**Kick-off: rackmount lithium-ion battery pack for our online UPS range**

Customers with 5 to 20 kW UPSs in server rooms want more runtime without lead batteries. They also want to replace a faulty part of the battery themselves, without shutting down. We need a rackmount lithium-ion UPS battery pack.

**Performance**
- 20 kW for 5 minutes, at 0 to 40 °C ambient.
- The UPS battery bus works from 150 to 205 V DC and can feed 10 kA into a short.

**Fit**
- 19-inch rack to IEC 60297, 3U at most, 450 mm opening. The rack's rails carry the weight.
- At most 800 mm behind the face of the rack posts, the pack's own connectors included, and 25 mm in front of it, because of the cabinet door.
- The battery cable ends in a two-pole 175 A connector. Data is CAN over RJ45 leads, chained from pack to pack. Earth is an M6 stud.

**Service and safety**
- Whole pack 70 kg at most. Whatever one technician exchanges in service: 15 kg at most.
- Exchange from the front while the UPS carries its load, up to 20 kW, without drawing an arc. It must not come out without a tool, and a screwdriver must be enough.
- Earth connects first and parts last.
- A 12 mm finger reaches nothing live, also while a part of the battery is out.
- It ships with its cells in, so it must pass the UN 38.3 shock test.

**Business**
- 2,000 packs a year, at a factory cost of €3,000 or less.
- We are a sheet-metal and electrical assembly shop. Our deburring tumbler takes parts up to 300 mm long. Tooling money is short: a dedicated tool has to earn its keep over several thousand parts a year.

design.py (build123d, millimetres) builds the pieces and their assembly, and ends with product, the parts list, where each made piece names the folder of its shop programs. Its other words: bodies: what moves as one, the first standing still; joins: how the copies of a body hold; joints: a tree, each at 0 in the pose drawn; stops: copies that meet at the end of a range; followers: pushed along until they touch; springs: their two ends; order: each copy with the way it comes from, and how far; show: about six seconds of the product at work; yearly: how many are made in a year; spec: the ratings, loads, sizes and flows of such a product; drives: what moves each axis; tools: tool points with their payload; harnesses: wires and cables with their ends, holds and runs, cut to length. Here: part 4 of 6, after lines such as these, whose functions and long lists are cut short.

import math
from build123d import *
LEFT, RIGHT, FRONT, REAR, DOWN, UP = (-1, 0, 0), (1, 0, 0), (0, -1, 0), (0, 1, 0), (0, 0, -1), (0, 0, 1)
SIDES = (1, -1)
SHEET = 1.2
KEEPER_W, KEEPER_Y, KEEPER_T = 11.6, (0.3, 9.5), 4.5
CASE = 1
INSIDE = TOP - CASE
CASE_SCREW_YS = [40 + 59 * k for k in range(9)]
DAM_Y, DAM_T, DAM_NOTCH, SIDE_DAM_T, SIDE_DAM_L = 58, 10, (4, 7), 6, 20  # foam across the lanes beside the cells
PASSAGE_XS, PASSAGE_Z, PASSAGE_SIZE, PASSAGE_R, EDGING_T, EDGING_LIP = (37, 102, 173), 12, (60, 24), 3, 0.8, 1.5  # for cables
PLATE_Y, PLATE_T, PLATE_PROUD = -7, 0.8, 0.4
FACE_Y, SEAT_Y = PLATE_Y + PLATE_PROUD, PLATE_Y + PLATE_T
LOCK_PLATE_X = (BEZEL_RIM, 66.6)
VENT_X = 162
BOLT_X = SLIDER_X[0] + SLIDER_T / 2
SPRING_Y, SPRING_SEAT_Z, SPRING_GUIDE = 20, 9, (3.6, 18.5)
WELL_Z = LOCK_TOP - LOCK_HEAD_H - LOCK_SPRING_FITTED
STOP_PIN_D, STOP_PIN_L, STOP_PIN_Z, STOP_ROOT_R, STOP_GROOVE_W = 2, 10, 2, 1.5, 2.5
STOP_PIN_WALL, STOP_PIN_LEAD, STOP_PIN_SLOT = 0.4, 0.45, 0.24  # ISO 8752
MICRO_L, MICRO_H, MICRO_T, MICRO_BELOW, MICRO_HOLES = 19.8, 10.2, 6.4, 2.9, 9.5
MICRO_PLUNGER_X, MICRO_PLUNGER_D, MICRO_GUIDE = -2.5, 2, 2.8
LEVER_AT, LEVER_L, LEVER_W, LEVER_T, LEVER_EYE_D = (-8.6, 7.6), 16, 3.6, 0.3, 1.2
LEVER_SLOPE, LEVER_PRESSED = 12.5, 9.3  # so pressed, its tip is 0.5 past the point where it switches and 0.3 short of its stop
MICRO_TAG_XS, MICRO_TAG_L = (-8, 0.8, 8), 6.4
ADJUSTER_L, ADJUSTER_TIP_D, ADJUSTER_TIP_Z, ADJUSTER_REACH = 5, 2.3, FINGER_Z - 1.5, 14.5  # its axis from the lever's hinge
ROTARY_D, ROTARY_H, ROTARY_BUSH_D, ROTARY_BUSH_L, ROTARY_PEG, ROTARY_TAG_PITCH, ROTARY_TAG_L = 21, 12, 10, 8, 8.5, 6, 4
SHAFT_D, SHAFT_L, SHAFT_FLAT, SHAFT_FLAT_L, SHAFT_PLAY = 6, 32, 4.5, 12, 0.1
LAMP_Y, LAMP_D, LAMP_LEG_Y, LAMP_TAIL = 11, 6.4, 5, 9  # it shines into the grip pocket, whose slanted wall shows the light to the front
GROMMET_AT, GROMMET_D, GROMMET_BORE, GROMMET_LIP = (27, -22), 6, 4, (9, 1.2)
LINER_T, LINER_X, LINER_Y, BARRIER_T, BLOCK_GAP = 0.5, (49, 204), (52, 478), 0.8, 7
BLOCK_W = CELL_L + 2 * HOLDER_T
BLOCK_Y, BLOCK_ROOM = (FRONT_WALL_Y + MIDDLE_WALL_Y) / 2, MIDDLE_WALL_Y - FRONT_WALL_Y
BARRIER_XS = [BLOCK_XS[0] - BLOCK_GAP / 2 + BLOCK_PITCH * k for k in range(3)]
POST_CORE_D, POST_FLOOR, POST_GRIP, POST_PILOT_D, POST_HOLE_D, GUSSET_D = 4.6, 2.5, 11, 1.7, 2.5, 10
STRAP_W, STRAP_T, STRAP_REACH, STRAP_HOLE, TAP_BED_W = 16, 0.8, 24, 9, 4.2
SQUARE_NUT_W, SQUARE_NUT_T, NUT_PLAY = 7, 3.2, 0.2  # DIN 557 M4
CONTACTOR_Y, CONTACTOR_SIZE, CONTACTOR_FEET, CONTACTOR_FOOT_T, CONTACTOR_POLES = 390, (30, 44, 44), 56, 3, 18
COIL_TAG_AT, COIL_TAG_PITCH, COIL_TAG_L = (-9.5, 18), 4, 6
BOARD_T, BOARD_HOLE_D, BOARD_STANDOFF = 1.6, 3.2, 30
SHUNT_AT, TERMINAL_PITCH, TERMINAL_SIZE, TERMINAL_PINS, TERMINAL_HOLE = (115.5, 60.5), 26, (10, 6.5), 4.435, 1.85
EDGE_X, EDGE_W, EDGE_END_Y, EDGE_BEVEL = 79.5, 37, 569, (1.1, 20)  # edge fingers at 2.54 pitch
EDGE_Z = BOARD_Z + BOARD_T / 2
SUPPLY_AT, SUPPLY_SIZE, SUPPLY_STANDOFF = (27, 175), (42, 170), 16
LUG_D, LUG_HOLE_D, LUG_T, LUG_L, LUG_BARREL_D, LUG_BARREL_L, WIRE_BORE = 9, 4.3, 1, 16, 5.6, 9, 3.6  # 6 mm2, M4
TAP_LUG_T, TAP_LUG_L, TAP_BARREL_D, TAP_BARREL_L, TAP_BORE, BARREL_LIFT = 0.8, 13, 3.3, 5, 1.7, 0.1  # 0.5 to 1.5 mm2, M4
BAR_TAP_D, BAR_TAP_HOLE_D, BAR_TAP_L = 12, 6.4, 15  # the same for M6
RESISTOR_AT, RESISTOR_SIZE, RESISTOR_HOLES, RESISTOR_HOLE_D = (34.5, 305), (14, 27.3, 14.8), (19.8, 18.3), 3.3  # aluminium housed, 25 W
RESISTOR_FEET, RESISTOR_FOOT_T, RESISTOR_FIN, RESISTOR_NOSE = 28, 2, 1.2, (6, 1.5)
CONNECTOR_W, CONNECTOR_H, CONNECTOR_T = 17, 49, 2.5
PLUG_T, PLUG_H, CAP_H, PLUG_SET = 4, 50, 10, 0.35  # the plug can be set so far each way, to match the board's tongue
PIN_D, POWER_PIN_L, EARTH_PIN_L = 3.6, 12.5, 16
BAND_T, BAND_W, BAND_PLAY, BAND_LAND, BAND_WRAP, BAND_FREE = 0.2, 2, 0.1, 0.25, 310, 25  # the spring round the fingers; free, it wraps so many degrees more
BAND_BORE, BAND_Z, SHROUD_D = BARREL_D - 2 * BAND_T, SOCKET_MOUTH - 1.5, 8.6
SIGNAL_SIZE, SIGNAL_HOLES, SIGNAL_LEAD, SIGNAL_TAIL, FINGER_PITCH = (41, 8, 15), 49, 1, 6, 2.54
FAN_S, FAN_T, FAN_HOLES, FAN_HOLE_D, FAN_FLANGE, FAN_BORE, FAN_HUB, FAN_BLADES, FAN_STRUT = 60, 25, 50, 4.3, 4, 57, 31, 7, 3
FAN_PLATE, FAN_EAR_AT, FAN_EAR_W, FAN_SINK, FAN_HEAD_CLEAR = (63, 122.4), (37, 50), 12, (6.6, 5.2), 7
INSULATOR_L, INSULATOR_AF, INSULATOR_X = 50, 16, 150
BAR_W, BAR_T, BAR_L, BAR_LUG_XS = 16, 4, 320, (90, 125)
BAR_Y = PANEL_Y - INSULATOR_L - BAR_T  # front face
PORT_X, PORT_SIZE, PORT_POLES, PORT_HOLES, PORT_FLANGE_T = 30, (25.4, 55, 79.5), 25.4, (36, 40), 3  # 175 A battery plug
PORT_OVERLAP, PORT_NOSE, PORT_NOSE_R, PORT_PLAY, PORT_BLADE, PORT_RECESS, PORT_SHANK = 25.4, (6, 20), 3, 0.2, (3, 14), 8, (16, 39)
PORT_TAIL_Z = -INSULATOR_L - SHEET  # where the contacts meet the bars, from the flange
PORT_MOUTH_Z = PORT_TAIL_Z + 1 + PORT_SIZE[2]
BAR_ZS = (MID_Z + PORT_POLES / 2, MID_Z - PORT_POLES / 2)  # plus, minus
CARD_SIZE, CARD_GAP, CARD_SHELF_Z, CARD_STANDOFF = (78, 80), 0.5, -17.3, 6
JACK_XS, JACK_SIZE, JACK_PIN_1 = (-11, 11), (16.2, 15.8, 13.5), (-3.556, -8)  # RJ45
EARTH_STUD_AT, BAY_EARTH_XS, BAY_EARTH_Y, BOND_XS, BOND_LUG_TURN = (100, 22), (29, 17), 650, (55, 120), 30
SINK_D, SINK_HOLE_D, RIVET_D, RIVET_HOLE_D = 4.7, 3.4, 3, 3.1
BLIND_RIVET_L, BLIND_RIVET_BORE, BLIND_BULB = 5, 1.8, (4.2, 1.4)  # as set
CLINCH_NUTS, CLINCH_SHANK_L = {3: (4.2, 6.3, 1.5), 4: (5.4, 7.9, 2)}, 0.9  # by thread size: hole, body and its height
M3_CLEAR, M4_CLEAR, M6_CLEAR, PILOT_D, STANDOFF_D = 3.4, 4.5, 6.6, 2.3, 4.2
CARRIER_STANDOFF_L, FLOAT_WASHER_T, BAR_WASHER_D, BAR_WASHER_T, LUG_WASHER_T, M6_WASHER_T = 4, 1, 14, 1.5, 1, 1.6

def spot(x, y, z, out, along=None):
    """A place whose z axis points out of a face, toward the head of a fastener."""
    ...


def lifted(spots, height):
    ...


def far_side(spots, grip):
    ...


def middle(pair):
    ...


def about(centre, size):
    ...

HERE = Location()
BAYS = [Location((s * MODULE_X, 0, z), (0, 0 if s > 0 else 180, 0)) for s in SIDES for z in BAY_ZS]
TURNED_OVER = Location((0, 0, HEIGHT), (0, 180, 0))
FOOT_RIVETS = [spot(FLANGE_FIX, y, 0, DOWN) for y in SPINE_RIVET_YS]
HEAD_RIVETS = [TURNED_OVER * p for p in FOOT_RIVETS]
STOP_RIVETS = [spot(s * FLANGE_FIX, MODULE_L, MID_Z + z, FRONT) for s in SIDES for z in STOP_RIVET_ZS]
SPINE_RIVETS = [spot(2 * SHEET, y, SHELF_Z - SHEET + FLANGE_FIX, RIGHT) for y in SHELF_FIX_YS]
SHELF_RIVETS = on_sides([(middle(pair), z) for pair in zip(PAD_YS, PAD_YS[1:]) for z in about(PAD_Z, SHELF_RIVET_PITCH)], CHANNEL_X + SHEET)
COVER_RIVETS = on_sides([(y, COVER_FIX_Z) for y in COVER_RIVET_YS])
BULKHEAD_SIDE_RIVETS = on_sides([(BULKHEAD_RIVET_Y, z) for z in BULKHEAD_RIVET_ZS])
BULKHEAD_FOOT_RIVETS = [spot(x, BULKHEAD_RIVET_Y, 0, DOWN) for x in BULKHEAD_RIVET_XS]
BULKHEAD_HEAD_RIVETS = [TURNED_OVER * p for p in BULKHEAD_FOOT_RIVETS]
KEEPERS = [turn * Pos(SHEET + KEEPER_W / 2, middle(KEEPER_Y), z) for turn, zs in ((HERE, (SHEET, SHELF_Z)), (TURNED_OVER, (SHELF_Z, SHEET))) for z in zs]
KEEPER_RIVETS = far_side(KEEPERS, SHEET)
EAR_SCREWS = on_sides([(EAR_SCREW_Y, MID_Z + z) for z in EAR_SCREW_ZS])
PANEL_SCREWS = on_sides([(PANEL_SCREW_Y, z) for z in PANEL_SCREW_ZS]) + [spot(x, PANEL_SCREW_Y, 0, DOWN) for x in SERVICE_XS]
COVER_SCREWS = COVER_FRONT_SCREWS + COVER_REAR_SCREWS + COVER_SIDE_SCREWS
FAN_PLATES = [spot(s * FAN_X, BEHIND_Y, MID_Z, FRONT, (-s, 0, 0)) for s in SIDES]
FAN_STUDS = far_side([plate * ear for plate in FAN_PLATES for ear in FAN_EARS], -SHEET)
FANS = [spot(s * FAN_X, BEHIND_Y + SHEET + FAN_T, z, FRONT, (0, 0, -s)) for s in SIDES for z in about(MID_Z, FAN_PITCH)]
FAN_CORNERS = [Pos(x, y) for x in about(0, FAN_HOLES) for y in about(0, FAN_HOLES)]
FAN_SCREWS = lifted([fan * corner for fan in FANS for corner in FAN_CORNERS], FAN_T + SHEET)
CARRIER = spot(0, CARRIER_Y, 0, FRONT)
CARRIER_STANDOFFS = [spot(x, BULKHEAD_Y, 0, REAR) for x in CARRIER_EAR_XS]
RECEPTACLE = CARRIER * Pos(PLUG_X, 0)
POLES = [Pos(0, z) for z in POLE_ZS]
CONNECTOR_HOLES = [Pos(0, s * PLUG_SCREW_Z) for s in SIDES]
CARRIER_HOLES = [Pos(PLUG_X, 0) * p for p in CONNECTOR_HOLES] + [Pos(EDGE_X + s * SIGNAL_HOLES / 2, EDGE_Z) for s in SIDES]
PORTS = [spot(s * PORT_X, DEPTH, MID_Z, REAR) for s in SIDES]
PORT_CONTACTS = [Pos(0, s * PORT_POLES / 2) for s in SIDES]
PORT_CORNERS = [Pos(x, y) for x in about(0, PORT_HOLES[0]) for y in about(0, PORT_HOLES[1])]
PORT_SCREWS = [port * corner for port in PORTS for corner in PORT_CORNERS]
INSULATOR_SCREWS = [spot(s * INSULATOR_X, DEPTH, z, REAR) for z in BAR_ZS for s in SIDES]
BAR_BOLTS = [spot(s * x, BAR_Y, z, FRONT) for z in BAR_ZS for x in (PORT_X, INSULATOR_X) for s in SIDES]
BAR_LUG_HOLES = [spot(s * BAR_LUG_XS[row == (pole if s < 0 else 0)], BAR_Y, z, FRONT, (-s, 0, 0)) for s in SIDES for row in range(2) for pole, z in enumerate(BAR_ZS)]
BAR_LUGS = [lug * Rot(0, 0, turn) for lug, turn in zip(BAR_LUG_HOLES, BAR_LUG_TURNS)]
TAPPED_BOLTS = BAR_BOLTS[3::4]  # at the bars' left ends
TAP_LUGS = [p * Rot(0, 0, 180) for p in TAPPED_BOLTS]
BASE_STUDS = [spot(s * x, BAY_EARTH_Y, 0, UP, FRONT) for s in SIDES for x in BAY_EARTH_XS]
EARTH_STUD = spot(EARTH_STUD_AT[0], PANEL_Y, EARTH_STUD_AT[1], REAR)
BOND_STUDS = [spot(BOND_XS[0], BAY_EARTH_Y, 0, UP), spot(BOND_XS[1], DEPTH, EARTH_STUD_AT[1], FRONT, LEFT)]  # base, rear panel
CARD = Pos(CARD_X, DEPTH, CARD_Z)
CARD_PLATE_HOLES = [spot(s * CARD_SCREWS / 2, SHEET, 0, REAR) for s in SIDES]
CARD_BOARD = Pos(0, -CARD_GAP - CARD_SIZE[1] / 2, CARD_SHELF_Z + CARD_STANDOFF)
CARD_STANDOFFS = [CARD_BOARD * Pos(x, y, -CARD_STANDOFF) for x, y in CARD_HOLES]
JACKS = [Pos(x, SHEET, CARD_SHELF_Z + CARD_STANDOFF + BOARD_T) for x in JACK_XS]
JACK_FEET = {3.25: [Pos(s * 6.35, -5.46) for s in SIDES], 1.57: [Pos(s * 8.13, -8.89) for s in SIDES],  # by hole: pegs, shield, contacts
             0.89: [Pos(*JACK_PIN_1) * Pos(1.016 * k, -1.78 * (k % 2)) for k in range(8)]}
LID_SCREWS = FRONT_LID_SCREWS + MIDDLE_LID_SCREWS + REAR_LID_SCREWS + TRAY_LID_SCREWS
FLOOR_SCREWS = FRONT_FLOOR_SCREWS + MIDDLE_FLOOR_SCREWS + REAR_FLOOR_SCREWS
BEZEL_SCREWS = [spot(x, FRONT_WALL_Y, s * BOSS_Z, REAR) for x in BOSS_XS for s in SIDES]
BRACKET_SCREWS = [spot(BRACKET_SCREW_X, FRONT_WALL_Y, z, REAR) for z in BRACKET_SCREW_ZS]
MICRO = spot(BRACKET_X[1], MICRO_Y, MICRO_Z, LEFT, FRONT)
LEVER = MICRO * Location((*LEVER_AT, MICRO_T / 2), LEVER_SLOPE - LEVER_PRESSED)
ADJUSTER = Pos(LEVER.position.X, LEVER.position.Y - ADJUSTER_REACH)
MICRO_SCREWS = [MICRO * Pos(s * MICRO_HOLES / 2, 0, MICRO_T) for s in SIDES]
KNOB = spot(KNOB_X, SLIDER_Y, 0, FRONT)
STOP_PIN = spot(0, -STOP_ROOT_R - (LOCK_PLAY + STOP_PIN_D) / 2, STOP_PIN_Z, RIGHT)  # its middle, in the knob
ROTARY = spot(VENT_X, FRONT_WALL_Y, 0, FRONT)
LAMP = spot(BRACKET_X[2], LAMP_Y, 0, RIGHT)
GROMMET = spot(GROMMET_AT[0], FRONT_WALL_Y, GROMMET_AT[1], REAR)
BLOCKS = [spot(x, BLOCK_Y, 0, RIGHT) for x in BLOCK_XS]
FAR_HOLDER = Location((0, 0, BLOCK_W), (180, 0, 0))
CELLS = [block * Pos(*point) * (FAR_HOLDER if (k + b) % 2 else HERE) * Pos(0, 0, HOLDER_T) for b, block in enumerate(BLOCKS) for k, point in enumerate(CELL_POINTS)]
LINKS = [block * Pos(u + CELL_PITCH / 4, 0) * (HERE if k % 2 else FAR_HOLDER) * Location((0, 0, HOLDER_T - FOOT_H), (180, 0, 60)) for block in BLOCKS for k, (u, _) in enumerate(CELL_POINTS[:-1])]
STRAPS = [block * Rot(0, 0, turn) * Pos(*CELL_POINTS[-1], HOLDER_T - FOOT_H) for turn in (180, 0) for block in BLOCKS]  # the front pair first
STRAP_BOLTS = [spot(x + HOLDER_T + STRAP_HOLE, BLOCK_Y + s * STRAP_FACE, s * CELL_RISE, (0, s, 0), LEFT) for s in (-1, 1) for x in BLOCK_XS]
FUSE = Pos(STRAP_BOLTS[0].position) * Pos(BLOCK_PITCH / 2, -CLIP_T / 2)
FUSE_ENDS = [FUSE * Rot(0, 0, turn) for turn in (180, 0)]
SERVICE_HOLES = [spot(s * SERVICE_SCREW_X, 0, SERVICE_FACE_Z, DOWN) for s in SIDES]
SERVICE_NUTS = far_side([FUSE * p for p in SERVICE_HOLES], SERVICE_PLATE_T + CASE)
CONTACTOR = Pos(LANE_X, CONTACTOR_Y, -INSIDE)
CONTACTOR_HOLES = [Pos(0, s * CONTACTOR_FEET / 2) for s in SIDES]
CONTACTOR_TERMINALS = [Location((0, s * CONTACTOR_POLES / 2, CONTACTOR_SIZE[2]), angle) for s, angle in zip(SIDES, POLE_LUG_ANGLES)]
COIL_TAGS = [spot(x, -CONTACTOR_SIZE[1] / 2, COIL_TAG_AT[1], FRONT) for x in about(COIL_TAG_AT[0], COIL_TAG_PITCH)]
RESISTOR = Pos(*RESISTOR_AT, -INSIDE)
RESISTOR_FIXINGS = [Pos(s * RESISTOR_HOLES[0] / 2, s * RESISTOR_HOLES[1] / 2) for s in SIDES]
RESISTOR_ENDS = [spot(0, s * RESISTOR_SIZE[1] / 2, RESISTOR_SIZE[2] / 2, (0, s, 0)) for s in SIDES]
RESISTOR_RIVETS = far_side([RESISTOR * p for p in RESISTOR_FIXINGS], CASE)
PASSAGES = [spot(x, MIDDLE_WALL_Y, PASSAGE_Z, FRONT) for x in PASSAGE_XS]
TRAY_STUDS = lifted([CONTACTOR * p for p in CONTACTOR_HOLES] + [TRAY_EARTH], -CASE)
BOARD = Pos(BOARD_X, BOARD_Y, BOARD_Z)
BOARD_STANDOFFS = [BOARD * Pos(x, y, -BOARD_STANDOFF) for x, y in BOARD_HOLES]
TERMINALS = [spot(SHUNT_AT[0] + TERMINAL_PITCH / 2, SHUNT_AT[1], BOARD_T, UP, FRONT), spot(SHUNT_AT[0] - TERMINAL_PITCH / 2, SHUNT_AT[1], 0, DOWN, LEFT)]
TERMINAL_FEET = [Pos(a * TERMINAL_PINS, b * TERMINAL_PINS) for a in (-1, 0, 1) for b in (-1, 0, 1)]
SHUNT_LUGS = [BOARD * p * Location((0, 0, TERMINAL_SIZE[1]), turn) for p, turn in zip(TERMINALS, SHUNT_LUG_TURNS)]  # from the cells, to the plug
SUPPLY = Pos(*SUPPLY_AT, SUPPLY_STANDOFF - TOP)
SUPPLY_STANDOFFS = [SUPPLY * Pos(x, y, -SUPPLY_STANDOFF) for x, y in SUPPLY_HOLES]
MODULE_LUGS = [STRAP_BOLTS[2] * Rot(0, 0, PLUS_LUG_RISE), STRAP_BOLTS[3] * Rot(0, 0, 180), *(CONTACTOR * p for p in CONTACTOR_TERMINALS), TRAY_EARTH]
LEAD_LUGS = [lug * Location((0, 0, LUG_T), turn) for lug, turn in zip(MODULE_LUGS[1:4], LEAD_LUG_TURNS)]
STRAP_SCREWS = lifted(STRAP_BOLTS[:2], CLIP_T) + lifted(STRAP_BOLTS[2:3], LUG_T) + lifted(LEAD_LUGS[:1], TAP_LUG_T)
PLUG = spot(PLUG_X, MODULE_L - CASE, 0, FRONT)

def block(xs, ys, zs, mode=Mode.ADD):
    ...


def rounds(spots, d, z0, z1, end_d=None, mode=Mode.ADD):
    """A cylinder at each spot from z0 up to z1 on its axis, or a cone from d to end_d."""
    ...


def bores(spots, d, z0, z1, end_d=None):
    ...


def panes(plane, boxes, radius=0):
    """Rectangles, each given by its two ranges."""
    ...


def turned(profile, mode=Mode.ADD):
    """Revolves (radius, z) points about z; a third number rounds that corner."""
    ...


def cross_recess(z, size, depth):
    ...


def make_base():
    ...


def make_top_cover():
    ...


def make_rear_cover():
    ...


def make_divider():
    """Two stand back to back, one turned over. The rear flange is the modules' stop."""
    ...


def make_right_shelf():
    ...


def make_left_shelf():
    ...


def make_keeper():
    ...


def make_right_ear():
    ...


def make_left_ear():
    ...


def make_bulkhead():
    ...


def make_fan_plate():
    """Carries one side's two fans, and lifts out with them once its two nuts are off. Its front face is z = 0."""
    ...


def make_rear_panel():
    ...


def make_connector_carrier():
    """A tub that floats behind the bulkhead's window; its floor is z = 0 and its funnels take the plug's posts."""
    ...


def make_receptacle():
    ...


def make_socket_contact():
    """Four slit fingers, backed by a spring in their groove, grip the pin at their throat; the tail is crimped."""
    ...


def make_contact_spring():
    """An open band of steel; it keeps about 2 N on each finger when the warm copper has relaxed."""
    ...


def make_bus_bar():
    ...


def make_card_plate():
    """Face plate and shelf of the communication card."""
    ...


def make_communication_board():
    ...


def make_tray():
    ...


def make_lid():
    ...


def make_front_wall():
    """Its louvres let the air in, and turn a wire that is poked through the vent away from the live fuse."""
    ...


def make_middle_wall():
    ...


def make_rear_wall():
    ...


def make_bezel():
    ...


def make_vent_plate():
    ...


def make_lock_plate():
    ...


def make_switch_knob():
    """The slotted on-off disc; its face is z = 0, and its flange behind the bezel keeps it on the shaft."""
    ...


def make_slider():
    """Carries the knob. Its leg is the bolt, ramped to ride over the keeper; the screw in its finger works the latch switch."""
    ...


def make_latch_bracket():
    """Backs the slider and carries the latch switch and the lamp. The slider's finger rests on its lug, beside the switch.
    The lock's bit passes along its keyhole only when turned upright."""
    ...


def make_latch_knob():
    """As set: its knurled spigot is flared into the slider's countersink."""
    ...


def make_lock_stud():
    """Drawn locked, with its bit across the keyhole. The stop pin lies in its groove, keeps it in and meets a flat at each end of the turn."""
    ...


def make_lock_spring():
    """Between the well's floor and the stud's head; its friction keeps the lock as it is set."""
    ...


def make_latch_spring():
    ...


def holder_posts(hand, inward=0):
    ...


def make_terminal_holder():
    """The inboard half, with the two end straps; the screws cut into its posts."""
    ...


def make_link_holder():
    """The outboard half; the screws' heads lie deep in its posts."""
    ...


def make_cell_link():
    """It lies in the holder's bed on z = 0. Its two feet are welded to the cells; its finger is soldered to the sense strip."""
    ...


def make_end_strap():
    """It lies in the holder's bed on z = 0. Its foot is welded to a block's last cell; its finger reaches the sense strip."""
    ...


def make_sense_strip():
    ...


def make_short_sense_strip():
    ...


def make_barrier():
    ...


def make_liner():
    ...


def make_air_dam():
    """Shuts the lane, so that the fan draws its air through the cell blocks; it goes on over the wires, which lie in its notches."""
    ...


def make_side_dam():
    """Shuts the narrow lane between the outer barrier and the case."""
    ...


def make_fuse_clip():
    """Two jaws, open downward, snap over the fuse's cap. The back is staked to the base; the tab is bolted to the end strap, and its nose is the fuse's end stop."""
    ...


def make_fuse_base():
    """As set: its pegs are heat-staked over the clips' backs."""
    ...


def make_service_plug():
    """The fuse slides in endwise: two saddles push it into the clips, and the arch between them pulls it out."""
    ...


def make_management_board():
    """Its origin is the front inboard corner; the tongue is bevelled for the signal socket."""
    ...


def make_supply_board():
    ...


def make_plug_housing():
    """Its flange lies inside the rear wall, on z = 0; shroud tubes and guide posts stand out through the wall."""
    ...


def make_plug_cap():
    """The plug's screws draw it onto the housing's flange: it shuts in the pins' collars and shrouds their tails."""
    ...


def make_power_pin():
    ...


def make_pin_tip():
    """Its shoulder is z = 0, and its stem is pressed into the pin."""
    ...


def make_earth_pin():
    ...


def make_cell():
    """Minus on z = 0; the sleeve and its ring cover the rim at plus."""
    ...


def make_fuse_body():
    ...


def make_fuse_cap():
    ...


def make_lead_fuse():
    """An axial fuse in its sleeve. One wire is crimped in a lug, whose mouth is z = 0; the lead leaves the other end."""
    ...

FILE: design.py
def make_levelling_resistor():
    """A finned case on two feet; an insulated lead leaves the seal at each end."""
    with BuildPart() as resistor:
        w, length, h = RESISTOR_SIZE
        with BuildSketch(Plane.XZ):
            Rectangle(w, h, align=(Align.CENTER, Align.MIN))
            with Locations((0, h)), GridLocations(2 * RESISTOR_FIN, 0, 5, 1):
                Rectangle(RESISTOR_FIN, 2 * RESISTOR_FIN, mode=Mode.SUBTRACT)
        extrude(amount=length / 2, both=True)
        feet = [((0, s * RESISTOR_FEET / 2), about(s * RESISTOR_HOLES[1] / 2, length - RESISTOR_HOLES[1])) for s in SIDES]
        extrude(panes(Plane.XY, feet, 1), RESISTOR_FOOT_T)
        bores(RESISTOR_FIXINGS, RESISTOR_HOLE_D, 0, RESISTOR_FOOT_T)
        rounds(RESISTOR_ENDS, RESISTOR_NOSE[0], 0, RESISTOR_NOSE[1])
    return resistor.part


def make_contactor():
    with BuildPart() as contactor:
        w, length, h = CONTACTOR_SIZE
        extrude(panes(Plane.XY, [(about(0, w), about(0, length))], 3), h - 1)
        extrude(panes(Plane.XY, [(about(0, 14), about(0, CONTACTOR_FEET + 11))], 5), CONTACTOR_FOOT_T)
        block(about(0, w - 6), about(0, 2), (h - 1, h + 6))  # barrier between the poles
        with Locations(*COIL_TAGS):
            block(about(0, 0.5), about(0, 2.8), (0, COIL_TAG_L))
        bores(CONTACTOR_HOLES, M4_CLEAR, 0, CONTACTOR_FOOT_T)
        bores(CONTACTOR_TERMINALS, LUG_D, -10, 0)
    return contactor.part


def make_contactor_terminal():
    with BuildPart() as terminal:
        rounds([HERE], LUG_D, -10, 0)
        bores([HERE], 4, -8, 0)
    return terminal.part


def make_latch_switch():
    with BuildPart() as case:
        top = MICRO_H - MICRO_BELOW
        block(about(0, MICRO_L), (-MICRO_BELOW, top), (0, MICRO_T))
        chamfer(case.edges().filter_by(Axis.Z), 0.4)
        for x in MICRO_TAG_XS:
            block(about(x, 0.5), (-MICRO_BELOW - MICRO_TAG_L, -MICRO_BELOW), about(MICRO_T / 2, 3.2))
        bores([Pos(s * MICRO_HOLES / 2, 0) for s in SIDES], 2.35, 0, MICRO_T)
        block(about(MICRO_PLUNGER_X, MICRO_PLUNGER_D + 0.9), (top - MICRO_GUIDE, top), about(MICRO_T / 2, MICRO_PLUNGER_D + 0.1), Mode.SUBTRACT)
        bores([Pos(*LEVER_AT)], LEVER_EYE_D + 0.1, *about(MICRO_T / 2, LEVER_W + 0.2))
    return case.part


def make_latch_switch_lever():
    """Hinged at the origin; the plunger follows it."""
    with BuildPart() as lever:
        rounds([HERE], LEVER_EYE_D, *about(0, LEVER_W))
        block((0, LEVER_L), about(0, LEVER_T), about(0, LEVER_W))
        rounds([Location((MICRO_PLUNGER_X - LEVER_AT[0], 0), LEVER_PRESSED / 2 - LEVER_SLOPE) * Rot(90, 0, 0)], MICRO_PLUNGER_D, 0, MICRO_GUIDE)
    return lever.part


def make_rotary_switch():
    with BuildPart() as body:
        rounds([HERE], ROTARY_D, -ROTARY_H, 0)
        rounds([HERE], ROTARY_BUSH_D, 0, ROTARY_BUSH_L)
        rounds([Pos(0, ROTARY_PEG)], 2.5, 0, CASE)
        for y in about(0, ROTARY_TAG_PITCH):
            block(about(0, 2), about(y, 0.5), (-ROTARY_H - ROTARY_TAG_L, -ROTARY_H))
        bores([HERE], SHAFT_D + SHAFT_PLAY, -4, ROTARY_BUSH_L)
    return body.part


def make_rotary_switch_shaft():
    with BuildPart() as shaft:
        rounds([HERE], SHAFT_D, -4, SHAFT_L)
        chamfer(shaft.edges().group_by(Axis.Z)[-1], 0.5)
        block(about(0, SHAFT_D), about(SHAFT_FLAT, SHAFT_D), (SHAFT_L - SHAFT_FLAT_L, SHAFT_L), Mode.SUBTRACT)
    return shaft.part


def make_status_lamp():
    with BuildPart() as lamp:
        r = LAMP_D / 2
        turned([(0, -LAMP_TAIL), (r - 0.3, -LAMP_TAIL), (r + 0.35, -SHEET), (r, -SHEET), (r, 0), (4, 0), (4, 1.5), (2.5, 1.5), (2.5, 5), (0, 5)])
        fillet(lamp.edges().group_by(Axis.Z)[-1], 2)
    return lamp.part


def make_grommet():
    with BuildPart() as grommet:
        lip_d, lip_t = GROMMET_LIP
        rounds([HERE], GROMMET_D, -CASE, 0)
        rounds([HERE, *far_side([HERE], CASE)], lip_d, 0, lip_t)
        bores([HERE], GROMMET_BORE, -CASE - lip_t, lip_t)
    return grommet.part


def make_edging():
    """A channel strip round a window's edge; the wall's face is z = 0."""
    def window(z, more):
        return panes(Plane.XY.offset(z), [[about(0, side + 2 * more) for side in PASSAGE_SIZE]], PASSAGE_R + more)

    with BuildPart() as edging:
        for z in (0, -CASE - EDGING_T):
            extrude(window(z, EDGING_LIP), EDGING_T)
        extrude(window(0, 0), -CASE)
        extrude(window(EDGING_T, -EDGING_T), -CASE - 2 * EDGING_T, mode=Mode.SUBTRACT)
    return edging.part


def make_signal_socket():
    with BuildPart() as socket:
        length, w, h = SIGNAL_SIZE
        block(about(0, length), about(0, w), (0, h))
        block(about(0, SIGNAL_HOLES + 7), about(0, w), (0, CONNECTOR_T))
        block(about(0, EDGE_W - 1), about(0, 5), (-SIGNAL_TAIL, 0))
        slot = (EDGE_W + 0.4, BOARD_T + 0.2)
        block(*(about(0, side) for side in slot), (h - 8, h), Mode.SUBTRACT)
        loft([panes(Plane.XY.offset(z), [[about(0, side + 2 * more) for side in slot]]) for z, more in ((h - 2 * SIGNAL_LEAD, 0), (h, SIGNAL_LEAD))], mode=Mode.SUBTRACT)
        bores([Pos(s * SIGNAL_HOLES / 2, 0) for s in SIDES], 3.2, 0, CONNECTOR_T)
    return socket.part


def make_fan_frame():
    """The outlet face is z = 0; the leads leave along the strut at -y."""
    with BuildPart() as frame:
        with BuildSketch(Plane.XY, Plane.XY.offset(FAN_T - FAN_FLANGE)):
            RectangleRounded(FAN_S, FAN_S, 4.2)
        extrude(amount=FAN_FLANGE)
        rounds([HERE], FAN_S - 0.4, 0, FAN_T)
        bores([HERE], FAN_BORE, 0, FAN_T)
        rounds([HERE], FAN_HUB, 0, FAN_STRUT)
        with Locations((0, 0, FAN_STRUT / 2)), PolarLocations((FAN_HUB + FAN_BORE) / 4, 3, -90):
            Box((FAN_BORE - FAN_HUB) / 2 + 1, 3.8, FAN_STRUT)
        bores(FAN_CORNERS, FAN_HOLE_D, 0, FAN_T)
    return frame.part


def make_fan_rotor():
    low, high = FAN_STRUT + 0.4, FAN_T - 0.5
    with BuildPart() as blade:
        with BuildSketch(Plane.YZ.offset(FAN_HUB / 4)):
            with BuildLine():
                ThreePointArc((-7, low + 1), (1.2, (low + high) / 2), (7, high - 1))
                ThreePointArc((7, high - 1), (2.6, (low + high) / 2), (-7, low + 1))
            make_face()
        extrude(amount=FAN_BORE / 2, dir=RIGHT)
        rounds([HERE], FAN_BORE - 1.6, low, high, mode=Mode.INTERSECT)
    with BuildPart() as rotor:
        rounds([HERE], FAN_HUB, low, high)
        with PolarLocations(0, FAN_BLADES):
            add(blade.part)
    return rotor.part


def port_contact_body(mode=Mode.ADD):
    (shank_d, shank_l), (blade_t, blade_w) = PORT_SHANK, PORT_BLADE
    rounds([HERE], shank_d, PORT_TAIL_Z, PORT_TAIL_Z + shank_l, mode=mode)
    block((-blade_t, 0), about(0, blade_w), (PORT_TAIL_Z + shank_l, PORT_MOUTH_Z - PORT_RECESS), mode)


def make_port_housing():
    """Its panel flange lies on z = 0. Alike halves mate one way round only: each nose carries a blade
    and enters a pocket of the other's hood, which is too narrow for a finger."""
    with BuildPart() as port:
        w, h, length = PORT_SIZE
        extrude(panes(Plane.XY.offset(PORT_MOUTH_Z), [(about(0, w), about(0, h))], 2), -length)
        extrude(panes(Plane.XY, [(about(0, PORT_HOLES[0] + 10), about(0, h + 4))], 3), PORT_FLANGE_T)
        chamfer(port.edges().group_by(Axis.Z)[-1], 1)
        with BuildSketch(Plane.XY.offset(PORT_MOUTH_Z)):
            nose_t, nose_w = PORT_NOSE
            Rectangle(w / 2, h, align=(Align.MAX, Align.CENTER))
            with Locations(*PORT_CONTACTS):
                RectangleRounded(2 * (nose_t + PORT_PLAY), nose_w + 2 * PORT_PLAY, PORT_NOSE_R + PORT_PLAY)
        extrude(amount=-PORT_OVERLAP, mode=Mode.SUBTRACT)
        with BuildSketch(Plane.XY.offset(PORT_MOUTH_Z)):
            with Locations(*PORT_CONTACTS):
                RectangleRounded(2 * nose_t, nose_w, PORT_NOSE_R)
            split(bisect_by=Plane.YZ, keep=Keep.BOTTOM)
        extrude(amount=-PORT_OVERLAP)
        with Locations(*PORT_CONTACTS):
            port_contact_body(Mode.SUBTRACT)
        bores(PORT_CORNERS, M3_CLEAR, 0, PORT_FLANGE_T)
    return port.part


def make_port_contact():
    with BuildPart() as contact:
        port_contact_body()
        chamfer(contact.edges().group_by(Axis.Z)[-1].sort_by(Axis.X)[-1], 1)
        bores([HERE], 6, PORT_TAIL_Z, PORT_TAIL_Z + 12)
    return contact.part


def make_bar_insulator():
    with BuildPart() as insulator:
        with BuildSketch():
            RegularPolygon(INSULATOR_AF / 2, 6, major_radius=False)
        extrude(amount=INSULATOR_L)
        bores([HERE, Pos(0, 0, INSULATOR_L - 12)], 6, 0, 12)
    return insulator.part


def make_data_jack():
    with BuildPart() as jack:
        w, length, h = JACK_SIZE
        block(about(0, w), (-length, 0), (0, h))
        block(about(0, 11.9), (-13, 0), (2.1, 9), Mode.SUBTRACT)
        block(about(0, 6.2), (-13, 0), (9, 12), Mode.SUBTRACT)
        for d, feet in JACK_FEET.items():
            rounds(feet, d - 0.2, -BOARD_T - 1.4, 0)
    return jack.part


def make_board_terminal():
    with BuildPart() as terminal:
        side, h = TERMINAL_SIZE
        block(about(0, side), about(0, side), (0, h))
        with Locations(*lifted(TERMINAL_FEET, -1.25)):
            Box(1.1, 1.1, 2.5)
        bores([HERE], 4, 0.5, h)
    return terminal.part


def make_cable_lug(t=LUG_T, length=LUG_L, barrel_d=LUG_BARREL_D, barrel_l=LUG_BARREL_L, bore=WIRE_BORE, palm=LUG_D, hole=LUG_HOLE_D):
    """The palm lies on z = 0 and the cable leaves along +x."""
    with BuildPart() as lug:
        barrel, start = [spot(0, 0, barrel_d / 2 + BARREL_LIFT, RIGHT)], length - barrel_l
        rounds([HERE], palm, 0, t)
        block((0, start + 1), about(0, barrel_d - 0.8), (0, t))
        rounds(barrel, barrel_d, start, length)
        bores(barrel, bore, start + 1, length)
        bores([HERE], hole, 0, t)
    return lug.part


def make_tap_lug(length, *palm):
    return make_cable_lug(TAP_LUG_T, length, TAP_BARREL_D, TAP_BARREL_L, TAP_BORE, *palm)


# ================================================================ standard parts
PAN_HEADS = {2: (4, 1.6), 2.2: (4.2, 1.8), 2.9: (5.5, 2.4), 3: (5.6, 2.4), 4: (8, 3.1), 6: (12, 4.6)}


def make_pan_screw(d, length, point=None):
    with BuildPart() as screw:
        head_d, head_h = PAN_HEADS[d]
        tip_d, tip_l = point or (0.76 * d, 0.12 * d)
        rounds([HERE], head_d, 0, head_h)
        fillet(screw.edges().group_by(Axis.Z)[-1], head_h / 2)
        rounds([HERE], d, tip_l - length, 0)
        rounds([HERE], tip_d, -length, tip_l - length, d)
        cross_recess(head_h, 0.9 * d, 0.6 * head_h)
    return screw.part


def make_tapping_screw(length):
    return make_pan_screw(2.9, length, (0.6, 2.3))


def make_flush_screw(d=3, length=4, head_d=SINK_D, neck_d=SINK_HOLE_D):
    """Undercut countersunk head, for thin sheet."""
    with BuildPart() as screw:
        neck = (neck_d - head_d) / 2
        turned([(0, -length), (d / 2 - 0.3, -length), (d / 2, 0.3 - length), (d / 2, neck), (neck_d / 2, neck), (head_d / 2, 0), (0, 0)])
        cross_recess(0, 0.6 * head_d, 1.3)
    return screw.part


def make_flush_rivet(grip):
    """As set, countersunk at both ends."""
    with BuildPart() as rivet:
        head, shank = SINK_D / 2, RIVET_D / 2
        turned([(0, -grip), (head, -grip), (shank, head - shank - grip), (shank, shank - head), (head, 0), (0, 0)])
    return rivet.part


def make_blind_rivet(grip):
    """As set: countersunk, with its bulb behind the sheets."""
    with BuildPart() as rivet:
        head, shank, bore, (bulb_d, bulb_l) = SINK_D / 2, RIVET_D / 2, BLIND_RIVET_BORE / 2, BLIND_BULB
        turned([(bore, -BLIND_RIVET_L), (shank, -BLIND_RIVET_L), (shank, -grip - bulb_l), (bulb_d / 2, -grip - bulb_l / 2), (bulb_d / 2, -grip), (shank, -grip),
                (shank, shank - head), (head, 0), (bore, 0)])
    return rivet.part


def make_clinch_nut(d):
    with BuildPart() as nut:
        hole, body_d, height = CLINCH_NUTS[d]
        rounds([HERE], body_d, 0, height)
        rounds([HERE], hole, -CLINCH_SHANK_L, 0)
        bores([HERE], d, -CLINCH_SHANK_L, height)
    return nut.part


def make_nut(d, flats, height, collar=0):
    with BuildPart() as nut:
        with BuildSketch():
            RegularPolygon(flats / 2, 6, major_radius=False)
        extrude(amount=height)
        if collar:
            rounds([HERE], flats - 0.4, height, height + collar, flats - 1.4)
        bores([HERE], d, 0, height + collar)
    return nut.part


def make_square_nut():
    with BuildPart() as nut:
        block(about(0, SQUARE_NUT_W), about(0, SQUARE_NUT_W), (0, SQUARE_NUT_T))
        bores([HERE], 4, 0, SQUARE_NUT_T)
    return nut.part


def make_switch_adjuster():
    """A set screw; its flat point is z = 0."""
    with BuildPart() as screw:
        rounds([HERE], 3, 0, ADJUSTER_L)
        chamfer(screw.edges().group_by(Axis.Z)[0], (3 - ADJUSTER_TIP_D) / 2)
        with BuildSketch(Plane.XY.offset(ADJUSTER_L)):
            RegularPolygon(1.5 / 2, 6, major_radius=False)
        extrude(amount=-2, mode=Mode.SUBTRACT)
    return screw.part


def make_hex_bolt(d, length, flats, head_h):
    with BuildPart() as bolt:
        with BuildSketch():
            RegularPolygon(flats / 2, 6, major_radius=False)
        extrude(amount=head_h)
        rounds([HERE], d, -length, 0)
    return bolt.part


def make_ring(bore, d, height):
    """A washer or a standoff."""
    with BuildPart() as ring:
        rounds([HERE], d, 0, height)
        bores([HERE], bore, 0, height)
    return ring.part


def with_washer(screw, d=4, washer_d=LUG_D, washer_t=LUG_WASHER_T):
    """A screw with its captive conical washer, which bears on z = 0."""
    with BuildPart() as both:
        add(make_ring(d, washer_d, washer_t))
        with Locations((0, 0, washer_t)):
            add(screw)
    return both.part


def make_stop_pin():
    """A slotted spring pin, as driven in; its slot faces away from the lock stud."""
    with BuildPart() as pin:
        rounds([HERE], STOP_PIN_D, 0, STOP_PIN_L)
        chamfer(pin.edges().filter_by(GeomType.CIRCLE), STOP_PIN_LEAD, STOP_PIN_WALL / 2)
        bores([HERE], STOP_PIN_D - 2 * STOP_PIN_WALL, 0, STOP_PIN_L)
        block((-STOP_PIN_D, 0), about(0, STOP_PIN_SLOT), (0, STOP_PIN_L), Mode.SUBTRACT)
    return pin.part


def make_stud(d, length):
    with BuildPart() as stud:
        rounds([HERE], d, 0, length)
        chamfer(stud.edges().group_by(Axis.Z)[-1], 0.11 * d)
    return stud.part


# ================================================================ where the copies stand
def at_mouths(lugs, length):
    return [lug * spot(length, 0, TAP_BARREL_D / 2 + BARREL_LIFT, RIGHT) for lug in lugs]


IN_FRAME = {
    "Base": [HERE],
    "Top cover": [HERE],
    "Rear cover": [HERE],
    "Divider": [HERE, TURNED_OVER],
    "Right shelf": [HERE],
    "Left shelf": [HERE],
    "Keeper": KEEPERS,
    "Right ear": [HERE],
    "Left ear": [HERE],
    "Bulkhead": [HERE],
    "Rear panel": [HERE],
    "Frame rivet": SHELF_RIVETS + STOP_RIVETS + BULKHEAD_SIDE_RIVETS + BULKHEAD_FOOT_RIVETS,
    "Divider rivet": FOOT_RIVETS + HEAD_RIVETS,
    "Cover rivet": BULKHEAD_HEAD_RIVETS + COVER_RIVETS,
    "Spine rivet": SPINE_RIVETS,
    "Keeper rivet": KEEPER_RIVETS,
    "Ear screw": EAR_SCREWS,
    "Panel screw": PANEL_SCREWS,
    "Cover screw": COVER_SCREWS,
    "Fan plate": FAN_PLATES,
    "Fan stud": FAN_STUDS,
    "Fan nut": lifted(FAN_STUDS, 2 * SHEET),
    "Fan frame": FANS,
    "Fan rotor": FANS,
    "Fan screw": FAN_SCREWS,
    "Port housing": PORTS,
    "Port contact": [port * p for port in PORTS for p in PORT_CONTACTS],
    "Port screw": lifted(PORT_SCREWS, PORT_FLANGE_T),
    "Bar insulator": far_side(INSULATOR_SCREWS, SHEET),
    "Insulator screw": INSULATOR_SCREWS,
    "Bus bar": [spot(0, BAR_Y, z, REAR) for z in BAR_ZS],
    "Bar bolt": [p * Pos(0, 0, TAP_LUG_T * (p in TAPPED_BOLTS)) for p in BAR_BOLTS],
    "Bar lug": BAR_LUGS,
    "Bar lug screw": lifted(BAR_LUG_HOLES, LUG_T),
    "Tap lug": TAP_LUGS,
    "Tap fuse": at_mouths(TAP_LUGS, BAR_TAP_L),
    "Bar lug nut": far_side(BAR_LUG_HOLES, BAR_T),
    "Bay earth stud": BASE_STUDS,
    "Bay earth lug": lifted(BASE_STUDS, SHEET),
    "Bay earth nut": lifted(BASE_STUDS, SHEET + LUG_T),
    "Bond stud": BOND_STUDS,
    "Bond lug": [stud * Location((0, 0, SHEET), BOND_LUG_TURN) for stud in BOND_STUDS],
    "Bond nut": lifted(BOND_STUDS, SHEET + LUG_T),
    "Earth stud": [EARTH_STUD],
    "Earth washer": lifted([EARTH_STUD], SHEET),
    "Earth nut": lifted([EARTH_STUD], SHEET + M6_WASHER_T),
    "Card plate": [CARD],
    "Card plate screw": [CARD * p for p in CARD_PLATE_HOLES],
    "Card standoff": [CARD * p for p in CARD_STANDOFFS],
    "Communication board": [CARD * CARD_BOARD],
    "Card board screw": lifted([CARD * p for p in CARD_STANDOFFS], CARD_STANDOFF + BOARD_T),
    "Data jack": [CARD * p for p in JACKS],
}

# Once for each bay, in the module's coordinates: what stays in the frame ...
IN_BAY = {
    "Connector carrier": [CARRIER],
    "Carrier standoff": CARRIER_STANDOFFS,
    "Carrier washer": lifted(CARRIER_STANDOFFS, CARRIER_STANDOFF_L),
    "Carrier screw": lifted(CARRIER_STANDOFFS, CARRIER_STANDOFF_L + FLOAT_WASHER_T),
    "Receptacle": [RECEPTACLE],
    "Socket contact": [RECEPTACLE * p for p in POLES],
    "Contact spring": [RECEPTACLE * p * Location((0, 0, BAND_Z), -BAND_WRAP / 2) for p in POLES],
    "Signal socket": [CARRIER * Pos(EDGE_X, EDGE_Z)],
    "Socket screw": lifted([CARRIER * p for p in CARRIER_HOLES], CONNECTOR_T),
}

# ... and what comes out with the module
IN_MODULE = {
    "Tray": [HERE],
    "Lid": [HERE],
    "Front wall": [HERE],
    "Middle wall": [HERE],
    "Rear wall": [HERE],
    "Lid screw": LID_SCREWS,
    "Floor screw": FLOOR_SCREWS,
    "Bezel": [HERE],
    "Bezel screw": BEZEL_SCREWS,
    "Vent plate": [spot(VENT_X, SEAT_Y, 0, FRONT)],
    "Lock plate": [spot(middle(LOCK_PLATE_X), SEAT_Y, 0, FRONT)],
    "Switch knob": [spot(VENT_X, PLATE_Y, 0, FRONT)],
    "Rotary switch": [ROTARY],
    "Rotary switch shaft": [ROTARY],
    "Rotary switch nut": lifted([ROTARY], CASE),
    "Status lamp": [LAMP],
    "Grommet": [GROMMET],
    "Edging": PASSAGES,
    "Slider": [HERE],
    "Switch adjuster": lifted([ADJUSTER], ADJUSTER_TIP_Z),
    "Latch knob": [KNOB],
    "Lock stud": [KNOB],
    "Lock spring": lifted([KNOB], WELL_Z),
    "Stop pin": lifted([KNOB * STOP_PIN], -STOP_PIN_L / 2),
    "Latch spring": [Pos(BOLT_X, SPRING_Y, SPRING_SEAT_Z)],
    "Latch bracket": [HERE],
    "Bracket screw": BRACKET_SCREWS,
    "Latch switch": [MICRO],
    "Latch switch lever": [LEVER],
    "Latch switch screw": MICRO_SCREWS,
    "Liner": [spot(middle(LINER_X), middle(LINER_Y), -s * INSIDE, (0, 0, s)) for s in SIDES],
    "Barrier": [spot(x - BARRIER_T / 2, BLOCK_Y, 0, RIGHT) for x in BARRIER_XS],
    "Air dam": [spot(0, DAM_Y + DAM_T, 0, FRONT)],
    "Side dam": [spot(BARRIER_XS[-1] + BARRIER_T / 2, middle(CASE_SCREW_YS[1:3]), 0, RIGHT)],
    "Terminal holder": BLOCKS,
    "Link holder": [b * FAR_HOLDER for b in BLOCKS],
    "Holder screw": lifted([b * post for b in BLOCKS for post in holder_posts(1)], BLOCK_W / 2 + POST_FLOOR),
    "Cell": CELLS,
    "Cell link": LINKS,
    "End strap": STRAPS,
    "Strap screw": STRAP_SCREWS,
    "Strap nut": far_side(STRAP_BOLTS, STRAP_T),
    "Sense strip": [p * Rot(180, 0, 0) for p in BLOCKS],
    "Short sense strip": lifted(BLOCKS, BLOCK_W),
    "Fuse body": [FUSE],
    "Fuse cap": FUSE_ENDS,
    "Fuse clip": FUSE_ENDS,
    "Fuse base": [FUSE],
    "Service plug": [FUSE],
    "Service nut": SERVICE_NUTS,
    "Service screw": [FUSE * p for p in SERVICE_HOLES],
    "Contactor": [CONTACTOR],
    "Contactor terminal": MODULE_LUGS[2:4],
    "Contactor screw": lifted(LEAD_LUGS[1:], TAP_LUG_T),
    "Cable lug": MODULE_LUGS,
    "Lead lug": LEAD_LUGS,
    "Lead fuse": at_mouths(LEAD_LUGS, TAP_LUG_L),
    "Levelling resistor": [RESISTOR],
    "Resistor rivet": RESISTOR_RIVETS,
    "Tray stud": TRAY_STUDS,
    "Tray nut": lifted(TRAY_STUDS[:2], CASE + CONTACTOR_FOOT_T) + lifted(TRAY_STUDS[2:], CASE + LUG_T),
    "Supply board": [SUPPLY],
    "Supply standoff": SUPPLY_STANDOFFS,
    "Management board": [BOARD],
    "Board standoff": BOARD_STANDOFFS,
    "Board screw": lifted(BOARD_STANDOFFS, BOARD_STANDOFF + BOARD_T) + lifted(SUPPLY_STANDOFFS, SUPPLY_STANDOFF + BOARD_T),
    "Board terminal": [BOARD * p for p in TERMINALS],
    "Shunt lug": SHUNT_LUGS,
    "Terminal screw": lifted(SHUNT_LUGS, LUG_T),
    "Plug housing": [PLUG],
    "Plug cap": lifted([PLUG], PLUG_T),
    "Plug screw": far_side([PLUG * p for p in CONNECTOR_HOLES], CASE),
    "Power pin": [PLUG * p for p in POLES[::2]],
    "Pin tip": lifted([PLUG * p for p in POLES[::2]], -POWER_PIN_L),
    "Earth pin": [PLUG * POLES[1]],
}
PER_BAY = IN_BAY | IN_MODULE
PLACES = IN_FRAME | {name: [bay * p for bay in BAYS for p in places] for name, places in PER_BAY.items()}


def placed(name, piece):
    return [place * piece for place in PLACES[name]]


if __name__ == "__main__":
    flush_screw, lug, lead_fuse = make_flush_screw(), make_cable_lug(), make_lead_fuse()
    tapping_screw, m4_stud = make_tapping_screw(9.5), make_stud(4, 10)
    m3_screw, m4_lock_nut = make_pan_screw(3, 6), make_nut(4, 7, 3.2, 1.8)
    sheet_rivet, lug_bolt = make_flush_rivet(2 * SHEET), with_washer(make_hex_bolt(4, 10, 7, 2.8))
    assembly = Compound(children=[
        *placed("Base", make_base()),  # Base
        *placed("Top cover", make_top_cover()),  # Top cover
        *placed("Rear cover", make_rear_cover()),  # Rear cover
        *placed("Divider", make_divider()),  # Divider
        *placed("Right shelf", make_right_shelf()),  # Right shelf
        *placed("Left shelf", make_left_shelf()),  # Left shelf
        *placed("Keeper", make_keeper()),  # Keeper
        *placed("Right ear", make_right_ear()),  # Right ear
        *placed("Left ear", make_left_ear()),  # Left ear
        *placed("Bulkhead", make_bulkhead()),  # Bulkhead
        *placed("Rear panel", make_rear_panel()),  # Rear panel
        *placed("Frame rivet", sheet_rivet),  # Frame rivet
        *placed("Divider rivet", make_blind_rivet(2 * SHEET)),  # Divider rivet
        *placed("Cover rivet", sheet_rivet),  # Cover rivet
        *placed("Spine rivet", make_flush_rivet(4 * SHEET)),  # Spine rivet
        *placed("Keeper rivet", make_flush_rivet(SHEET + KEEPER_T)),  # Keeper rivet
        *placed("Ear screw", flush_screw),  # Ear screw
        *placed("Panel screw", flush_screw),  # Panel screw
        *placed("Cover screw", flush_screw),  # Cover screw
        *placed("Fan plate", make_fan_plate()),  # Fan plate
        *placed("Fan stud", make_stud(3, 8)),  # Fan stud
        *placed("Fan nut", make_nut(3, 5.5, 2.4, 1.6)),  # Fan nut
        *placed("Fan frame", make_fan_frame()),  # Fan frame
        *placed("Fan rotor", make_fan_rotor()),  # Fan rotor
        *placed("Fan screw", make_flush_screw(5, 8, *FAN_SINK)),  # Fan screw
        *placed("Port housing", make_port_housing()),  # Port housing
        *placed("Port contact", make_port_contact()),  # Port contact
        *placed("Port screw", m3_screw),  # Port screw
        *placed("Bar insulator", make_bar_insulator()),  # Bar insulator
        *placed("Insulator screw", make_pan_screw(6, 10)),  # Insulator screw
        *placed("Bus bar", make_bus_bar()),  # Bus bar
        *placed("Bar bolt", with_washer(make_hex_bolt(6, 16, 10, 4), 6, BAR_WASHER_D, BAR_WASHER_T)),  # Bar bolt
        *placed("Bar lug", lug),  # Bar lug
        *placed("Bar lug screw", lug_bolt),  # Bar lug screw
        *placed("Tap lug", make_tap_lug(BAR_TAP_L, BAR_TAP_D, BAR_TAP_HOLE_D)),  # Tap lug
        *placed("Tap fuse", lead_fuse),  # Tap fuse
        *placed("Bar lug nut", make_clinch_nut(4)),  # Bar lug nut
        *placed("Bay earth stud", m4_stud),  # Bay earth stud
        *placed("Bay earth lug", lug),  # Bay earth lug
        *placed("Bay earth nut", m4_lock_nut),  # Bay earth nut
        *placed("Bond stud", m4_stud),  # Bond stud
        *placed("Bond lug", lug),  # Bond lug
        *placed("Bond nut", m4_lock_nut),  # Bond nut
        *placed("Earth stud", make_stud(6, 16)),  # Earth stud
        *placed("Earth washer", make_ring(6.4, 12, M6_WASHER_T)),  # Earth washer
        *placed("Earth nut", make_nut(6, 10, 5.2, 1.8)),  # Earth nut
        *placed("Card plate", make_card_plate()),  # Card plate
        *placed("Card plate screw", m3_screw),  # Card plate screw
        *placed("Card standoff", make_ring(3, STANDOFF_D, CARD_STANDOFF)),  # Card standoff
        *placed("Communication board", make_communication_board()),  # Communication board
        *placed("Card board screw", m3_screw),  # Card board screw
        *placed("Data jack", make_data_jack()),  # Data jack
        *placed("Connector carrier", make_connector_carrier()),  # Connector carrier
        *placed("Carrier standoff", make_ring(3, STANDOFF_D, CARRIER_STANDOFF_L)),  # Carrier standoff
        *placed("Carrier washer", make_ring(3.2, 12, FLOAT_WASHER_T)),  # Carrier washer
        *placed("Carrier screw", make_pan_screw(3, 4)),  # Carrier screw
        *placed("Receptacle", make_receptacle()),  # Receptacle
        *placed("Socket contact", make_socket_contact()),  # Socket contact
        *placed("Contact spring", make_contact_spring()),  # Contact spring
        *placed("Signal socket", make_signal_socket()),  # Signal socket
        *placed("Socket screw", tapping_screw),  # Socket screw
        *placed("Tray", make_tray()),  # Tray
        *placed("Lid", make_lid()),  # Lid
        *placed("Front wall", make_front_wall()),  # Front wall
        *placed("Middle wall", make_middle_wall()),  # Middle wall
        *placed("Rear wall", make_rear_wall()),  # Rear wall
        *placed("Lid screw", flush_screw),  # Lid screw
        *placed("Floor screw", flush_screw),  # Floor screw
        *placed("Bezel", make_bezel()),  # Bezel
        *placed("Bezel screw", tapping_screw),  # Bezel screw
        *placed("Vent plate", make_vent_plate()),  # Vent plate
        *placed("Lock plate", make_lock_plate()),  # Lock plate
        *placed("Switch knob", make_switch_knob()),  # Switch knob
        *placed("Rotary switch", make_rotary_switch()),  # Rotary switch
        *placed("Rotary switch shaft", make_rotary_switch_shaft()),  # Rotary switch shaft
        *placed("Rotary switch nut", make_nut(ROTARY_BUSH_D, 14, 2.5)),  # Rotary switch nut
        *placed("Status lamp", make_status_lamp()),  # Status lamp
        *placed("Grommet", make_grommet()),  # Grommet
        *placed("Edging", make_edging()),  # Edging
        *placed("Slider", make_slider()),  # Slider
        *placed("Switch adjuster", make_switch_adjuster()),  # Switch adjuster
        *placed("Latch knob", make_latch_knob()),  # Latch knob
        *placed("Lock stud", make_lock_stud()),  # Lock stud
        *placed("Lock spring", make_lock_spring()),  # Lock spring
        *placed("Stop pin", make_stop_pin()),  # Stop pin
        *placed("Latch spring", make_latch_spring()),  # Latch spring
        *placed("Latch bracket", make_latch_bracket()),  # Latch bracket
        *placed("Bracket screw", m3_screw),  # Bracket screw
        *placed("Latch switch", make_latch_switch()),  # Latch switch
        *placed("Latch switch lever", make_latch_switch_lever()),  # Latch switch lever
        *placed("Latch switch screw", make_pan_screw(2, 10)),  # Latch switch screw
        *placed("Liner", make_liner()),  # Liner
        *placed("Barrier", make_barrier()),  # Barrier
        *placed("Air dam", make_air_dam()),  # Air dam
        *placed("Side dam", make_side_dam()),  # Side dam
        *placed("Terminal holder", make_terminal_holder()),  # Terminal holder
        *placed("Link holder", make_link_holder()),  # Link holder
        *placed("Holder screw", make_pan_screw(2.2, 13, (0.4, 1.8))),  # Holder screw
        *placed("Cell", make_cell()),  # Cell
        *placed("Cell link", make_cell_link()),  # Cell link
        *placed("End strap", make_end_strap()),  # End strap
        *placed("Strap screw", lug_bolt),  # Strap screw
        *placed("Strap nut", make_square_nut()),  # Strap nut
        *placed("Sense strip", make_sense_strip()),  # Sense strip
        *placed("Short sense strip", make_short_sense_strip()),  # Short sense strip
        *placed("Fuse body", make_fuse_body()),  # Fuse body
        *placed("Fuse cap", make_fuse_cap()),  # Fuse cap
        *placed("Fuse clip", make_fuse_clip()),  # Fuse clip
        *placed("Fuse base", make_fuse_base()),  # Fuse base
        *placed("Service plug", make_service_plug()),  # Service plug
        *placed("Service nut", make_clinch_nut(3)),  # Service nut
        *placed("Service screw", flush_screw),  # Service screw
        *placed("Contactor", make_contactor()),  # Contactor
        *placed("Contactor terminal", make_contactor_terminal()),  # Contactor terminal
        *placed("Contactor screw", with_washer(make_pan_screw(4, 8))),  # Contactor screw
        *placed("Cable lug", lug),  # Cable lug
        *placed("Lead lug", make_tap_lug(TAP_LUG_L)),  # Lead lug
        *placed("Lead fuse", lead_fuse),  # Lead fuse
        *placed("Levelling resistor", make_levelling_resistor()),  # Levelling resistor
        *placed("Resistor rivet", make_blind_rivet(CASE + RESISTOR_FOOT_T)),  # Resistor rivet
        *placed("Tray stud", m4_stud),  # Tray stud
        *placed("Tray nut", m4_lock_nut),  # Tray nut
        *placed("Supply board", make_supply_board()),  # Supply board
        *placed("Supply standoff", make_ring(3, STANDOFF_D, SUPPLY_STANDOFF)),  # Supply standoff
        *placed("Management board", make_management_board()),  # Management board
        *placed("Board standoff", make_ring(3, STANDOFF_D, BOARD_STANDOFF)),  # Board standoff
        *placed("Board screw", m3_screw),  # Board screw
        *placed("Board terminal", make_board_terminal()),  # Board terminal
        *placed("Shunt lug", lug),  # Shunt lug
        *placed("Terminal screw", with_washer(make_pan_screw(4, 6))),  # Terminal screw
        *placed("Plug housing", make_plug_housing()),  # Plug housing
        *placed("Plug cap", make_plug_cap()),  # Plug cap
        *placed("Plug screw", make_tapping_screw(13)),  # Plug screw
        *placed("Power pin", make_power_pin()),  # Power pin
        *placed("Pin tip", make_pin_tip()),  # Pin tip
        *placed("Earth pin", make_earth_pin()),  # Earth pin
    ])
